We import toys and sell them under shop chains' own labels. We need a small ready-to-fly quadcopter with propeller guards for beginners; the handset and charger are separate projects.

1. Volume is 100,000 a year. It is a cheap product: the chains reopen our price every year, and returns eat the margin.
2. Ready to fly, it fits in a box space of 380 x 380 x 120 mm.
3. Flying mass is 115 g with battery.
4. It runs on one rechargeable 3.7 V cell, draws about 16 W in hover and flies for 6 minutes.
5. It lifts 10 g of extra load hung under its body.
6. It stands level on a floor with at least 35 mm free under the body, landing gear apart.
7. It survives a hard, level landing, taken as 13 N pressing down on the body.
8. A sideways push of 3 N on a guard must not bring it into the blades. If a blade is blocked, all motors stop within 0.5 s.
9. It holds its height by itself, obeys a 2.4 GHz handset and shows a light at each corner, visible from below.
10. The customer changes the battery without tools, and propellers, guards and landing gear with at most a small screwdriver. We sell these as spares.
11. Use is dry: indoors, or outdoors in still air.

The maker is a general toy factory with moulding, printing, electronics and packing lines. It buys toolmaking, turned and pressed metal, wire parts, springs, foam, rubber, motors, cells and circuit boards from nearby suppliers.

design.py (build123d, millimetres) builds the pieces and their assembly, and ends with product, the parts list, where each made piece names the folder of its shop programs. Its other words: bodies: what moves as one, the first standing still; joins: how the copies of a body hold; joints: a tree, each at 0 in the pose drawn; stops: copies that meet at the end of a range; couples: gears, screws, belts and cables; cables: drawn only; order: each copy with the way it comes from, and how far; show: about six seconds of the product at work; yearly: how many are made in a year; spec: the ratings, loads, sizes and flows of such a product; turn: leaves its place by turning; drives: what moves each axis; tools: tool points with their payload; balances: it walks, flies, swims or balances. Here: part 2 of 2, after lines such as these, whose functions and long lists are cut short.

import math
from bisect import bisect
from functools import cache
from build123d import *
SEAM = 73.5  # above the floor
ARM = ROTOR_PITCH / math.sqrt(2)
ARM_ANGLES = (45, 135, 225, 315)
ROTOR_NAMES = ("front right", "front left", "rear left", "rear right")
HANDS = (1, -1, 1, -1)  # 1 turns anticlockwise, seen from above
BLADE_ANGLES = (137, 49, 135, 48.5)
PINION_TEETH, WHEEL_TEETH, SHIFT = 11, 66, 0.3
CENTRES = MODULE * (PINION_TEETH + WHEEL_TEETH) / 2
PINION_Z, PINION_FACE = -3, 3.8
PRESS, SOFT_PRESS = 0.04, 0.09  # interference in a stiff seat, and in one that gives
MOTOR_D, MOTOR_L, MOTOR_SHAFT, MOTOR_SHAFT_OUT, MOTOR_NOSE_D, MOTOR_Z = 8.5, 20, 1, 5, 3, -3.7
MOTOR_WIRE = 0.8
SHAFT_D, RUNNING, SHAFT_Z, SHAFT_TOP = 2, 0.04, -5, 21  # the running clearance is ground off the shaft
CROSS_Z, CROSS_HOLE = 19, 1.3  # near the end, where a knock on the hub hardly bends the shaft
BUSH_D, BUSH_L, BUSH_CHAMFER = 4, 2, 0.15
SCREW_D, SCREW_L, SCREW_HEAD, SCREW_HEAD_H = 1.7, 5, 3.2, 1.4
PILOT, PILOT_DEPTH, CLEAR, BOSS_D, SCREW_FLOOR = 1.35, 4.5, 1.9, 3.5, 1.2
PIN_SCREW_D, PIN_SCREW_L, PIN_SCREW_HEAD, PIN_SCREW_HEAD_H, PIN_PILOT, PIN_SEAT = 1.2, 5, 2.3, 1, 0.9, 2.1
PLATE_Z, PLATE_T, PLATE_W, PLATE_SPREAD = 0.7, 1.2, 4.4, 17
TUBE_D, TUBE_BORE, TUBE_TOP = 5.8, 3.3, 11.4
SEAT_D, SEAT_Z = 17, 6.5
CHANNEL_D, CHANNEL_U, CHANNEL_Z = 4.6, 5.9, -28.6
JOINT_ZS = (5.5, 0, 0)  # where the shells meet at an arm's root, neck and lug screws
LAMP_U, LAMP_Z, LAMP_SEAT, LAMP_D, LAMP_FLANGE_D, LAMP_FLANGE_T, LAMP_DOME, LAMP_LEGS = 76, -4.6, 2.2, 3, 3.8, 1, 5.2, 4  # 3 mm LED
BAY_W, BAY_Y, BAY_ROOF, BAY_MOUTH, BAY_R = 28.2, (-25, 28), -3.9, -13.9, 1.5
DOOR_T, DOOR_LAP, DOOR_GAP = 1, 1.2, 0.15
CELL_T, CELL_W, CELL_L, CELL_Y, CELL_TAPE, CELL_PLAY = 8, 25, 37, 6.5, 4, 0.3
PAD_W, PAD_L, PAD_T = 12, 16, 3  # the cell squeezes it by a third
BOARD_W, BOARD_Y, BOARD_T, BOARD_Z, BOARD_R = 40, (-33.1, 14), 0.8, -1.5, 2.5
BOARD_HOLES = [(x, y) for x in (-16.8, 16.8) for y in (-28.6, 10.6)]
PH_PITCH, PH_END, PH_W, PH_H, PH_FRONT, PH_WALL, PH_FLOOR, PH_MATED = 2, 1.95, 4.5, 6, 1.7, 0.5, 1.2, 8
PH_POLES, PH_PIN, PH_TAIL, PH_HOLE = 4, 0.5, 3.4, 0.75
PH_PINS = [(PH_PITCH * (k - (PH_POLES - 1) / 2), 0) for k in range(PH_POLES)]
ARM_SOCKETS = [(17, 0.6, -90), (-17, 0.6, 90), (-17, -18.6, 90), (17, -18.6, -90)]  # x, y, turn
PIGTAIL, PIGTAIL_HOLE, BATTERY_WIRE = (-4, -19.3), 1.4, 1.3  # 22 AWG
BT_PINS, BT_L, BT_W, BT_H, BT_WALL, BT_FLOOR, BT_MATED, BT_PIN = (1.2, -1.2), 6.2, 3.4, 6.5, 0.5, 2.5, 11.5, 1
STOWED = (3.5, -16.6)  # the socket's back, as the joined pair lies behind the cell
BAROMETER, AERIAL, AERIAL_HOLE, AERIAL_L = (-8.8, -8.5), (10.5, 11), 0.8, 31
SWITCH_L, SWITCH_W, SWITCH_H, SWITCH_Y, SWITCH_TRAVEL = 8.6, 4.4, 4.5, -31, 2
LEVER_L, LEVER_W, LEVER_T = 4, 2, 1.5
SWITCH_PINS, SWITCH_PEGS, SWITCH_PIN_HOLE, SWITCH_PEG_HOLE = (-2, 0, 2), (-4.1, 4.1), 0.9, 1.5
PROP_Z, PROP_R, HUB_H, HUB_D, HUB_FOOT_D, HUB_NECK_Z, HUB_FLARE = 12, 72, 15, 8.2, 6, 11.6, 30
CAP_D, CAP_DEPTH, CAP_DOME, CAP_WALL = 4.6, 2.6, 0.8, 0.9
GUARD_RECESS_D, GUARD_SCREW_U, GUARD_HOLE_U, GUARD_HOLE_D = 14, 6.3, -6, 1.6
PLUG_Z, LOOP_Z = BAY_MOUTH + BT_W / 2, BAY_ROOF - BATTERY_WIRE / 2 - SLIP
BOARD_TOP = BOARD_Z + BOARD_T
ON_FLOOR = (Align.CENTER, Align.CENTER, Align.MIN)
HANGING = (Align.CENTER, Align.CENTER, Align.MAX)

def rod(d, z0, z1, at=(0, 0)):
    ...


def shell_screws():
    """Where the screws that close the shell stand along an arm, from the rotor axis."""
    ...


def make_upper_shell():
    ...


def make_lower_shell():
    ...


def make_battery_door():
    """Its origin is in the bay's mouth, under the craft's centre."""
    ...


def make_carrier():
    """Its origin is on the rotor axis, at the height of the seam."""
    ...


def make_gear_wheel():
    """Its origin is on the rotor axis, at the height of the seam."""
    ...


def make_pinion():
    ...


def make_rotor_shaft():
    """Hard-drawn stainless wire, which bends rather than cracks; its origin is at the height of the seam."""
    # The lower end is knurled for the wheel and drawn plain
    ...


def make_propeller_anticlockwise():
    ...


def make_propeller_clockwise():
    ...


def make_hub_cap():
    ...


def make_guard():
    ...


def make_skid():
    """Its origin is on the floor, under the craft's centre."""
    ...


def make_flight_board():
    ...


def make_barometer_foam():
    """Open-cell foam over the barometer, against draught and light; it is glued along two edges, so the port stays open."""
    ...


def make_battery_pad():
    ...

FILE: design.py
# ---------------------------------------------------------------- bought parts

def make_motor_can():
    with BuildPart() as can:
        Cylinder(MOTOR_D / 2, MOTOR_L, align=HANGING)
        fillet(can.edges().group_by(Axis.Z)[-1], 0.4)
        Cylinder(MOTOR_NOSE_D / 2, 0.5, align=ON_FLOOR)
        add([rod(MOTOR_D - 1, -MOTOR_L, -MOTOR_L + 0.4), rod(MOTOR_SHAFT + 0.06, 2 - MOTOR_L, 1)], mode=Mode.SUBTRACT)
    return can.part


def make_motor_shaft():
    with BuildPart() as shaft:
        add(rod(MOTOR_SHAFT, 3 - MOTOR_L, MOTOR_SHAFT_OUT))
        chamfer(shaft.edges().group_by(Axis.Z)[-1], 0.1)
    return shaft.part


def make_bush():
    with BuildPart() as bush:
        Cylinder(BUSH_D / 2, BUSH_L, align=ON_FLOOR)
        Cylinder(SHAFT_D / 2, BUSH_L, align=ON_FLOOR, mode=Mode.SUBTRACT)
        chamfer(bush.edges().filter_by(GeomType.CIRCLE), BUSH_CHAMFER)
    return bush.part


def make_tapping_screw(d, length, head, high):
    # The thread is drawn as a plain shank
    with BuildPart() as screw:
        Cylinder(head / 2, high, align=ON_FLOOR)
        fillet(screw.edges().group_by(Axis.Z)[-1], 0.5 * high)
        with Locations((0, 0, high)), PolarLocations(0, 2, angular_range=180):
            Box(0.55 * head, 0.12 * head, 0.6 * high, align=HANGING, mode=Mode.SUBTRACT)
        Cylinder(d / 2, length - 0.8 * d, align=HANGING)
        with Locations((0, 0, -length)):
            Cone(0.09 * d, d / 2, 0.8 * d, align=ON_FLOOR)
    return screw.part


def make_screw():
    return make_tapping_screw(SCREW_D, SCREW_L, SCREW_HEAD, SCREW_HEAD_H)


def make_propeller_screw():
    return make_tapping_screw(PIN_SCREW_D, PIN_SCREW_L, PIN_SCREW_HEAD, PIN_SCREW_HEAD_H)


def make_lamp():
    """Its legs are cropped and soldered to its leads."""
    with BuildPart() as lamp:
        Cylinder(LAMP_D / 2, LAMP_DOME, align=ON_FLOOR)
        fillet(lamp.edges().group_by(Axis.Z)[-1], LAMP_D / 2 - 0.1)
        Cylinder(LAMP_FLANGE_D / 2, LAMP_FLANGE_T, align=ON_FLOOR)
        with GridLocations(1, 2.54, 1, 2):
            Box(0.5, 0.5, LAMP_LEGS, align=HANGING)
    return lamp.part


def make_battery():
    with BuildPart() as battery:
        with Locations((0, CELL_TAPE / 2, 0)):
            Box(CELL_W, CELL_L - CELL_TAPE, CELL_T, align=ON_FLOOR)
        fillet(battery.edges().filter_by(Axis.Y), 0.3 * CELL_T)
        with Locations((0, (CELL_TAPE - CELL_L) / 2, CELL_T / 2)):  # protection board under tape
            Box(CELL_W - 1.5, CELL_TAPE, 0.7 * CELL_T)
    return battery.part


def make_arm_socket():
    """JST PH top-entry header; its origin is the middle of its row of pins, on the board."""
    length, middle = PH_PITCH * (PH_POLES - 1) + 2 * PH_END, PH_FRONT - PH_W / 2
    with BuildPart() as socket:
        with Locations((0, middle, 0)):
            Box(length, PH_W, PH_H, align=ON_FLOOR)
        with Locations((0, middle, PH_FLOOR)):
            Box(length - 2 * PH_WALL, PH_W - 2 * PH_WALL, PH_H, align=ON_FLOOR, mode=Mode.SUBTRACT)
        with Locations((0, PH_FRONT, PH_FLOOR + 1)):  # keyway
            Box(length - 4.6, 2 * PH_WALL, PH_H, align=ON_FLOOR, mode=Mode.SUBTRACT)
        with Locations(*[(x, y, -PH_TAIL) for x, y in PH_PINS]):
            Box(PH_PIN, PH_PIN, PH_TAIL + PH_H - 1, align=ON_FLOOR)
    return socket.part


def make_arm_plug():
    """JST PH housing with crimped contacts, drawn as it sits in its header."""
    length, middle = PH_PITCH * (PH_POLES - 1) + 2 * PH_END, PH_FRONT - PH_W / 2
    with BuildPart() as plug:
        with Locations((0, middle, PH_FLOOR)):
            Box(length - 2 * PH_WALL, PH_W - 2 * PH_WALL, PH_MATED - PH_FLOOR, align=ON_FLOOR)
        with Locations((0, middle, PH_MATED)):
            Box(length, PH_W, 0.8, align=HANGING)
        with Locations((0, PH_FRONT - PH_WALL / 2, PH_FLOOR + 1.2)):  # key
            Box(length - 4.8, PH_WALL, PH_MATED - PH_FLOOR - 1.2, align=ON_FLOOR)
        with Locations(*[(x, y, PH_FLOOR) for x, y in PH_PINS]):
            Box(PH_PIN - PRESS, PH_PIN - PRESS, PH_H - 2, align=ON_FLOOR, mode=Mode.SUBTRACT)
    return plug.part


def bt_outline(inset=0):
    """A BT2.0 housing's section: one end is round, so that the plug fits one way only."""
    with BuildSketch() as outline:
        Rectangle(BT_L - 2 * inset, BT_W - 2 * inset)
        fillet(outline.vertices().group_by(Axis.X)[0], 1.4 - inset)
    return outline.sketch


def make_battery_socket():
    """Its origin is in its back, between its two leads."""
    outside, room = bt_outline(), bt_outline(BT_WALL)
    with BuildPart() as socket:
        extrude(outside, amount=BT_H)
        extrude(room.moved(Pos(0, 0, BT_FLOOR)), amount=BT_H, mode=Mode.SUBTRACT)
        add([rod(BT_PIN, 0, BT_H - 0.5, (x, 0)) for x in BT_PINS])
    return socket.part


def make_battery_plug():
    """Drawn as it sits in its socket."""
    outside, nose = bt_outline(), bt_outline(BT_WALL)
    with BuildPart() as plug:
        extrude(outside.moved(Pos(0, 0, BT_H)), amount=BT_MATED - BT_H)
        extrude(nose.moved(Pos(0, 0, BT_FLOOR)), amount=BT_H - BT_FLOOR)
        add([rod(BT_PIN, BT_FLOOR, BT_H, (x, 0)) for x in BT_PINS], mode=Mode.SUBTRACT)
    return plug.part


def make_switch_body():
    with BuildPart() as body:
        Box(SWITCH_L, SWITCH_H, SWITCH_W, align=ON_FLOOR)
        with Locations((0, -SWITCH_H / 2, SWITCH_W / 2)):
            Box(LEVER_W + SWITCH_TRAVEL, 2, LEVER_T + 0.1, mode=Mode.SUBTRACT)
        with Locations(*[(x, 0, 0) for x in SWITCH_PINS]):
            Box(0.6, 0.4, 3, align=HANGING)
        with Locations(*[(x, 0, 0) for x in SWITCH_PEGS]):
            Box(0.3, 1.1, 3, align=HANGING)
    return body.part


def make_switch_lever():
    """Drawn at the -x end of its travel."""
    with BuildPart() as lever:
        with Locations((-SWITCH_TRAVEL / 2, -SWITCH_H / 2 - (LEVER_L - 0.95) / 2, SWITCH_W / 2)):
            Box(LEVER_W, LEVER_L + 0.95, LEVER_T)
    return lever.part


# ---------------------------------------------------------------- places

BODY = Pos(0, 0, SEAM)
OVER = Rot(180, 0, 0)
PODS = [BODY * Rot(0, 0, angle) * Pos(ARM, 0, 0) for angle in ARM_ANGLES]
ROTORS = [pod * Rot(0, 0, blade - angle) for pod, blade, angle in zip(PODS, BLADE_ANGLES, ARM_ANGLES)]
MOTORS = [pod * Pos(-CENTRES, 0, MOTOR_Z) for pod in PODS]
BUSHES = [pod * Pos(0, 0, z) for pod in PODS for z in (PLATE_Z, TUBE_TOP - BUSH_L)]
SOCKETS = [BODY * Location((x, y, BOARD_TOP), turn) for x, y, turn in ARM_SOCKETS]
INLET = BODY * Plane((*STOWED, PLUG_Z), x_dir=(0, 1, 0), z_dir=(-1, 0, 0)).location
SWITCH = BODY * Pos(0, SWITCH_Y, BOARD_TOP)

if __name__ == "__main__":
    carrier, wheel, pinion, shaft, cap = make_carrier(), make_gear_wheel(), make_pinion(), make_rotor_shaft(), make_hub_cap()
    anticlockwise, clockwise, guard, skid = make_propeller_anticlockwise(), make_propeller_clockwise(), make_guard(), make_skid()
    can, motor_shaft, bush = make_motor_can(), make_motor_shaft(), make_bush()
    screw, propeller_screw, lamp, socket, plug = make_screw(), make_propeller_screw(), make_lamp(), make_arm_socket(), make_arm_plug()
    assembly = Compound(children=[
        BODY * make_lower_shell(),  # Lower shell-1
        BODY * make_upper_shell(),  # Upper shell-1
        BODY * Pos(0, 0, BAY_MOUTH) * make_battery_door(),  # Battery door-1
        *[Rot(0, 0, turn) * skid for turn in (0, 180)],  # Skid
        *[pod * Pos(0, 0, SEAT_Z) * guard for pod in PODS],  # Guard
        *[pod * carrier for pod in PODS],  # Motor carrier
        *[place * can for place in MOTORS[0::2]],  # Motor can clockwise
        *[place * motor_shaft for place in MOTORS[0::2]],  # Motor shaft clockwise
        *[place * can for place in MOTORS[1::2]],  # Motor can anticlockwise
        *[place * motor_shaft for place in MOTORS[1::2]],  # Motor shaft anticlockwise
        *[pod * Pos(-CENTRES, 0, PINION_Z) * Rot(0, 0, 180 / PINION_TEETH) * pinion for pod in PODS],  # Pinion
        *[pod * wheel for pod in PODS],  # Gear wheel
        *[place * shaft for place in ROTORS],  # Rotor shaft
        *[place * bush for place in BUSHES],  # Bush
        *[place * Pos(0, 0, PROP_Z) * anticlockwise for place in ROTORS[0::2]],  # Propeller anticlockwise
        *[place * Pos(0, 0, PROP_Z) * clockwise for place in ROTORS[1::2]],  # Propeller clockwise
        *[place * Pos(0, -PIN_SEAT, CROSS_Z) * Rot(90, 0, 0) * propeller_screw for place in ROTORS],  # Propeller screw
        *[place * Pos(0, 0, PROP_Z + HUB_H - CAP_DEPTH) * cap for place in ROTORS],  # Hub cap
        *[pod * Pos(LAMP_U - ARM, 0, LAMP_Z + LAMP_FLANGE_T) * OVER * lamp for pod in PODS],  # Lamp
        BODY * Pos(0, 0, BOARD_Z) * make_flight_board(),  # Flight board-1
        BODY * Pos(*BAROMETER, BOARD_TOP) * make_barometer_foam(),  # Barometer foam-1
        *[place * socket for place in SOCKETS],  # Arm socket
        *[place * plug for place in SOCKETS],  # Arm plug
        INLET * make_battery_socket(),  # Battery socket-1
        INLET * make_battery_plug(),  # Battery plug-1
        SWITCH * make_switch_body(),  # Switch body-1
        SWITCH * make_switch_lever(),  # Switch lever-1
        BODY * Pos(0, CELL_Y, BAY_MOUTH) * make_battery(),  # Battery-1
        BODY * Pos(0, CELL_Y + CELL_TAPE / 2, BAY_ROOF - PAD_T) * make_battery_pad(),  # Battery pad-1
        *[pod * Pos(*at, z - SCREW_FLOOR) * OVER * screw for pod in PODS for at, z in zip(shell_screws(), JOINT_ZS)],  # Screw
        *[pod * Pos(GUARD_SCREW_U, 0, SEAT_Z + SCREW_FLOOR) * screw for pod in PODS],  # Screw
        *[BODY * Pos(*at, BOARD_TOP) * screw for at in BOARD_HOLES],  # Screw
    ])


# ---------------------------------------------------------------- product

def spot(place, x=0, y=0, z=0):
    return [round(c, 3) for c in (place * Pos(x, y, z)).position]


def heading(place, x, y, z):
    return [round(c, 4) for c in (place * Pos(x, y, z)).position - place.position]


def lead(d, finish, *stations):
    """A lead through stations (place, point, direction)."""
    return {"d": d, "finish": finish, "through": [["frame", spot(place, *at), heading(place, *way)] for place, at, way in stations]}


def arm_leads(k):
    """Two motor leads and two lamp leads, from their ends along arm k to its plug; the motor is ordered with leads of this length."""
    pod, socket, leads = PODS[k], SOCKETS[k], []
    root, neck, _ = (at[0] for at in shell_screws())
    rear, rise, lamp = MOTOR_Z - MOTOR_L + 0.4, -CENTRES - CHANNEL_U - 0.3, LAMP_U - ARM
    colours = ("white", "black") if HANDS[k] < 0 else ("red", "blue")
    for n, side in enumerate((1, -1)):
        pins = [PH_PINS[pin][0] for pin in ((0, 1), (3, 2))[n]]
        leads.append(lead(MOTOR_WIRE, colours[n] + " plastic",
                          (pod, (-CENTRES, side * MOTOR_D / 5, rear), (0, 0, -1)), (pod, ((rise - CENTRES) / 2, side * 1.1, rear - 3.1), (-1, -side * 0.2, 0)), (pod, (rise, side * 0.45, rear), (0, 0, 1)),
                          (pod, (rise, side * 0.45, -7.4), (0, 0, 1)), (pod, (rise - 3.2, side * 2.2, -3.4), (-1, side * 0.6, 0.2)), (pod, (neck, side * 4.6, -2.4), (-1, 0, 0)),
                          (pod, (lamp, side * 4.6, -1), (-1, 0, 0.1)), (pod, (root, side * 5, 2), (-1, 0, 0.25)), *plug_approach(k, side * 4.4, pins[0])))
        leads.append(lead(0.6, ("orange", "grey")[n] + " plastic",
                          (pod, (lamp, side * 1.27, LAMP_Z + LAMP_FLANGE_T + LAMP_LEGS), (0, 0, 1)), (pod, (lamp - 3.5, side * 1.6, 4.6), (-1, side * 0.1, 0)),
                          (pod, (root, side * 3.4, 5), (-1, 0, 0.15)), *plug_approach(k, side * 2, pins[1])))
    return leads


def plug_approach(k, v, pin):
    """The slack arch over the board's edge and the way down into one pole of the plug."""
    return (PODS[k], (41 - ARM, v, 6.8), (-1, 0, 0.4)), (SOCKETS[k], (pin, 3.2, PH_MATED + 3.2), (0, -1, 0)), (SOCKETS[k], (pin, 0, PH_MATED), (0, 0, -1))


def pigtail_lead(finish, pin):
    """From the board through the roof's slot, and in a loop beside the latch to the socket; drawn out, it brings the socket 20 mm clear of the bay."""
    x, y, bend = PIGTAIL[0] + pin, PIGTAIL[1], 3 * BATTERY_WIRE
    turn = BAY_W / 2 - BATTERY_WIRE / 2 - bend - 0.2
    return lead(BATTERY_WIRE, finish, (BODY, (x, y, BOARD_Z), (0, 0, -1)), (BODY, (x, y, BAY_ROOF), (0, 0, -1)), (BODY, (x + bend, y - 0.2 + 0.6 * pin, BAY_ROOF - bend - 0.3 + 0.2 * pin), (1, 0.1 * pin, 0)),
                (BODY, (turn, y + 0.9 * pin, LOOP_Z), (1, 0, 0)), (BODY, (turn + bend, (y + STOWED[1]) / 2 + pin, (LOOP_Z + PLUG_Z) / 2), (0, 0.35, -1)),
                (INLET, (pin, 0, STOWED[0] - turn), (0, 0, 1)), (INLET, (pin, 0, 0), (0, 0, 1)))


def battery_lead(finish, pin):
    """From the cell's protection board, along the roof and round into the plug."""
    end, back, y, half = CELL_Y - CELL_L / 2, STOWED[0] - BT_MATED, STOWED[1] + 0.4 + 0.6 * pin, (LOOP_Z - PLUG_Z) / 2
    return lead(BATTERY_WIRE, finish, (BODY, (6 - pin, end, BAY_MOUTH + CELL_T / 2 + 1.5), (0, -1, 0.3)), (BODY, (1.5 - 0.4 * pin, y, BAY_ROOF - 2.6), (-1, 0, 0.3)),
                (BODY, (back, y, LOOP_Z), (-1, 0, 0)), (BODY, (back - half, (y + STOWED[1] + pin) / 2, PLUG_Z + half), (0, 0, -1)), (INLET, (pin, 0, BT_MATED), (0, 0, -1)))


UP, DOWN = [0, 0, 1], [0, 0, -1]
FOUR = (1, 2, 3, 4)
PROPELLERS = ["Propeller anticlockwise-1", "Propeller clockwise-1", "Propeller anticlockwise-2", "Propeller clockwise-2"]
MOTOR = "coreless motor 8.5 x 20, shaft 1, 3.7 V, 46000 rpm"
# Seen from its shaft end, a motor turns against its propeller. Red or white goes to plus.
MOTOR_KINDS = {"clockwise": f"{MOTOR}, clockwise, red and blue leads", "anticlockwise": f"{MOTOR}, anticlockwise, white and black leads"}
CANS, MOTOR_SHAFTS = ([f"Motor {part} {'clockwise' if hand > 0 else 'anticlockwise'}-{k // 2 + 1}" for k, hand in enumerate(HANDS)] for part in ("can", "shaft"))
SLIDE_SWITCH = "slide switch SPDT, 8.6 x 4.4, 2 mm travel, lever 4, right angle"


def each(piece, numbers=FOUR):
    return [f"{piece}-{n}" for n in numbers]


def moulded(folder, material):
    return {"folder": folder, "material": material, "finish": "white plastic"}


def drive_steps(n):
    """One geared drive, built on the bench. The wheel slides in over the sleeve, and the shaft is pressed through it into the bushes."""
    return [{"group": f"motor {n}", "steps": [{"put": [CANS[n - 1], MOTOR_SHAFTS[n - 1]]}, {"put": [f"Pinion-{n}"], "from": UP, "travel": 8}]},
            {"group": f"drive {n}", "steps": [
                {"put": [f"Motor carrier-{n}"]}, {"put": [f"Bush-{2 * n - 1}"], "from": DOWN, "travel": 20}, {"put": [f"Bush-{2 * n}"], "from": UP, "travel": 6},
                {"put": [f"Gear wheel-{n}"], "from": heading(PODS[n - 1], 1, 0, 0), "travel": 25}, {"put": [f"Rotor shaft-{n}"], "from": DOWN, "travel": 42},
                {"put": [f"@motor {n}"], "from": DOWN, "travel": 20}]}]


product = {
    "name": "Toy quadcopter with propeller guards",
    "yearly": 100000,
    "pieces": {
        "Lower shell": moulded("lower_shell", "ABS"),
        "Upper shell": moulded("upper_shell", "ABS"),
        "Battery door": moulded("battery_door", "ABS"),
        "Skid": moulded("skid", "PP"),
        "Guard": moulded("guard", "PP"),
        "Motor carrier": moulded("motor_carrier", "acetal (POM)"),
        "Pinion": moulded("pinion", "PA6"),
        "Gear wheel": moulded("gear_wheel", "acetal (POM)"),
        "Propeller anticlockwise": moulded("propeller_anticlockwise", "PP"),
        "Propeller clockwise": moulded("propeller_clockwise", "PP"),
        "Hub cap": moulded("hub_cap", "PP"),
        "Rotor shaft": {"folder": "rotor_shaft", "material": "stainless steel 304", "finish": "steel"},
        "Flight board": {"folder": "flight_board", "material": "FR4", "finish": "red plastic"},
        "Barometer foam": {"folder": "barometer_foam", "material": "foam", "finish": "black foam"},
        "Battery pad": {"folder": "battery_pad", "material": "foam", "finish": "black foam"},
        **{f"Motor can {way}": {"bought": name, "material": "steel, nickel plated", "finish": "nickel", "grams": 5.47} for way, name in MOTOR_KINDS.items()},
        **{f"Motor shaft {way}": {"bought": name, "material": "stainless steel", "finish": "steel", "grams": 0.18} for way, name in MOTOR_KINDS.items()},
        "Bush": {"bought": "sintered bronze bush 2 x 4 x 2", "material": "sintered bronze SINT-A50, oil-soaked", "finish": "bronze", "grams": 0.12},
        "Screw": {"bought": "TAPPING 1.7x5"},
        "Propeller screw": {"bought": "TAPPING 1.2x5"},
        "Lamp": {"bought": "LED 3", "finish": "clear"},
        "Arm socket": {"bought": "JST B4B-PH-K socket, 4 poles, 2 mm pitch", "material": "PA66 with tinned brass pins", "finish": "white plastic", "grams": 0.2},
        "Arm plug": {"bought": "JST PHR-4 plug, 4 poles, 2 mm pitch", "material": "PA66 with crimped contacts", "finish": "white plastic", "grams": 0.2},
        "Battery socket": {"bought": "BT2.0 socket on a 22 AWG pigtail, 2 poles, 9 A, 15 A peak", "material": "PA66 with gilt brass pins", "finish": "white plastic", "grams": 0.22},
        "Battery plug": {"bought": "BT2.0 plug, 2 poles, 9 A, 15 A peak", "material": "PA66 with gilt brass sleeves", "finish": "white plastic", "grams": 0.2},
        "Switch body": {"bought": SLIDE_SWITCH, "material": "zinc steel", "finish": "zinc steel", "grams": 0.37},
        "Switch lever": {"bought": SLIDE_SWITCH, "material": "pom", "finish": "white plastic", "grams": 0.04},
        "Battery": {"bought": "lithium polymer battery 802535, 3.7 V, 550 mAh, 25 C, with protection board and thermistor", "material": "cell in aluminium foil", "finish": "aluminium", "grams": 14},
    },
    "bodies": {
        "frame": ["Lower shell-1"],
        **{f"{name} rotor": [PROPELLERS[n - 1], *(f"{piece}-{n}" for piece in ("Rotor shaft", "Gear wheel", "Propeller screw", "Hub cap"))] for n, name in zip(FOUR, ROTOR_NAMES)},
        **{f"{name} pinion": [MOTOR_SHAFTS[n - 1], f"Pinion-{n}"] for n, name in zip(FOUR, ROTOR_NAMES)},
        "switch lever": ["Switch lever-1"],
    },
    "joins": [
        *([f"{a}-{n}", f"{b}-{n}", "press"] for n in FOUR for a, b in (("Gear wheel", "Rotor shaft"), ("Arm plug", "Arm socket"))),
        *([f"Pinion-{n}", MOTOR_SHAFTS[n - 1], "press"] for n in FOUR),
        *([CANS[n - 1], f"Motor carrier-{n}", "press"] for n in FOUR),
        *([f"Bush-{k}", f"Motor carrier-{n}", "press"] for n in FOUR for k in (2 * n - 1, 2 * n)),
        *([f"Hub cap-{n}", PROPELLERS[n - 1], "press"] for n in FOUR),  # its ring also clicks into a groove
        *([copy, "Lower shell-1", "press"] for copy in each("Lamp")),
        *([copy, "Lower shell-1", "snap"] for copy in each("Skid", (1, 2)) + ["Battery door-1"]),
        *([copy, "Flight board-1", "solder"] for copy in each("Arm socket") + ["Switch body-1"]),
        ["Battery plug-1", "Battery socket-1", "press"],  # like the arm plugs it holds by sprung contacts and is pulled by hand
        ["Barometer foam-1", "Flight board-1", "glue"],
        ["Battery pad-1", "Lower shell-1", "glue"],
    ],
    "joints": [
        *({"name": f"{name} propeller", "type": "hinge", "on": "frame", "moves": f"{name} rotor", "at": spot(pod, z=TUBE_TOP / 2), "axis": UP} for name, pod in zip(ROTOR_NAMES, PODS)),
        *({"name": f"{name} motor", "type": "hinge", "on": "frame", "moves": f"{name} pinion", "at": spot(motor), "axis": UP} for name, motor in zip(ROTOR_NAMES, MOTORS)),
        {"name": "power switch", "type": "slide", "on": "frame", "moves": "switch lever", "at": spot(SWITCH, z=SWITCH_W / 2), "axis": [1, 0, 0], "range": [0, SWITCH_TRAVEL]},
    ],
    "stops": [{"joint": "power switch", "at": at, "between": ["Switch lever-1", "Switch body-1"]} for at in (0, SWITCH_TRAVEL)],
    "couples": [{"follows": f"{name} motor", "drive": f"{name} propeller", "ratio": -WHEEL_TEETH / PINION_TEETH, "between": [f"Pinion-{n}", f"Gear wheel-{n}"]} for n, name in zip(FOUR, ROTOR_NAMES)],
    # The motor gives 0.77 mN m an ampere, through 6 : 1. Hover takes 4.2 mN m and 1.15 A at 3600 rpm.
    # The controller reads each motor's current on its shunt and holds it to 1.8 A and 6.5 mN m: 4550 rpm in still air, and 51 g of thrust from each rotor.
    # A blocked rotor reaches that current at a third of full duty; after 0.3 s of this, with 2 W in its winding, all four motors are stopped.
    # 5500 rpm is reached only with air flowing through the rotor, as in a climb.
    "drives": [{"joint": f"{name} propeller", "by": [CANS[n - 1], MOTOR_SHAFTS[n - 1]], "rated": 0.0042, "peak": 0.0065, "speed": 33000, "brake": False} for n, name in zip(FOUR, ROTOR_NAMES)],
    # It has no hook or camera: this is its spare lift, hung under the belly
    "tools": [{"on": "Battery door-1", "at": spot(BODY, z=BAY_MOUTH - DOOR_T), "payload_kg": 0.01}],
    "balances": True,  # it flies; on the floor it stands on its skids without power
    # Rails: BATT, 3.7 V from the cell through the battery plug and the pigtail, 4.5 A in hover and 7.5 A at most.
    #        VM, BATT behind the power transistor that the slide switch opens; off stops all four motors.
    #        +2V8, 60 mA from the regulator, for controller, radio, motion sensor and barometer, which sit on the board.
    # Each motor: VM and its low-side transistor with freewheel diode and shunt, limited to 1.8 A, over the outer poles of its arm's plug.
    # Each lamp: VM through a resistor, 8 mA, and a transistor for each pair, over the inner poles. There are no brakes or encoders.
    "cables": [
        *(cable for k in range(4) for cable in arm_leads(k)),
        *(route(finish, pin) for route in (battery_lead, pigtail_lead) for finish, pin in zip(("red plastic", "black plastic"), BT_PINS)),
        # quarter-wave aerial, whose far end is free
        lead(0.6, "white plastic", (BODY, (*AERIAL, BOARD_TOP), UP), (BODY, (AERIAL[0] - 3, AERIAL[1] + 3, 6), (-1, 0.6, 0.3)), (BODY, (AERIAL[0] + 6 - AERIAL_L, AERIAL[1] + 8, 7), (-1, 0, 0))),
    ],

    "order": [
        *(step for n in FOUR for step in drive_steps(n)),
        {"group": "board", "steps": [
            {"put": ["Flight board-1"]}, {"put": each("Arm socket"), "from": UP, "travel": 8}, {"put": ["Switch body-1", "Switch lever-1"], "from": UP, "travel": 8},
            {"put": ["Barometer foam-1"], "from": UP, "travel": 8}]},
        {"put": ["Lower shell-1"]},
        {"put": each("Lamp"), "from": UP, "travel": 15},
        *({"put": [f"@drive {n}"], "from": UP, "travel": 35} for n in FOUR),
        {"put": ["@board"], "from": UP, "travel": 20},
        {"put": each("Screw", range(17, 21)), "from": UP, "travel": 12},
        {"put": each("Arm plug"), "from": UP, "travel": 10},
        {"put": ["Upper shell-1"], "from": UP, "travel": 35},
        {"put": each("Screw", range(1, 13)), "from": DOWN, "travel": 28},
        {"put": each("Guard"), "from": UP, "travel": 25},
        {"put": each("Screw", range(13, 17)), "from": UP, "travel": 20},
        {"put": PROPELLERS, "from": UP, "travel": 20},
        *({"put": [f"Propeller screw-{n}"], "from": heading(ROTORS[n - 1], 0, -1, 0), "travel": 8} for n in FOUR),
        {"put": each("Hub cap"), "from": UP, "travel": 6},
        {"put": each("Skid", (1, 2)), "from": DOWN, "travel": 12},
        {"put": ["Battery pad-1"], "from": DOWN, "travel": 16},
        {"put": ["Battery-1"], "from": DOWN, "travel": 16},
        {"group": "battery plugs", "steps": [{"put": ["Battery socket-1"]}, {"put": ["Battery plug-1"], "from": [-1, 0, 0], "travel": 8}]},  # joined outside the bay
        {"put": ["@battery plugs"], "from": DOWN, "travel": 12},
        {"put": ["Battery door-1"], "turn": {"at": spot(BODY, y=BAY_Y[1] + DOOR_LAP, z=BAY_MOUTH), "axis": [1, 0, 0], "angle": 12}, "path": [[0, -1.5, -0.3], [0, 0, -10]]},
    ],
    "show": [
        {"move": {"power switch": SWITCH_TRAVEL}, "seconds": 0.5},
        {"light": True, "seconds": 0.5},
        {"move": {f"{name} propeller": 360 * hand for name, hand in zip(ROTOR_NAMES, HANDS)}, "seconds": 1.5},
        {"move": {f"{name} propeller": 3600 * hand for name, hand in zip(ROTOR_NAMES, HANDS)}, "seconds": 3.5, "steady": True},
    ],
    "spec": {"size": [340, 340, 100], "grams": 115, "volts": 3.7, "watts": 16, "run_hours": 0.1,
             "loads": [{"on": "Upper shell-1", "newtons": 13, "way": DOWN}]},  # a hard landing, ten times its weight
}
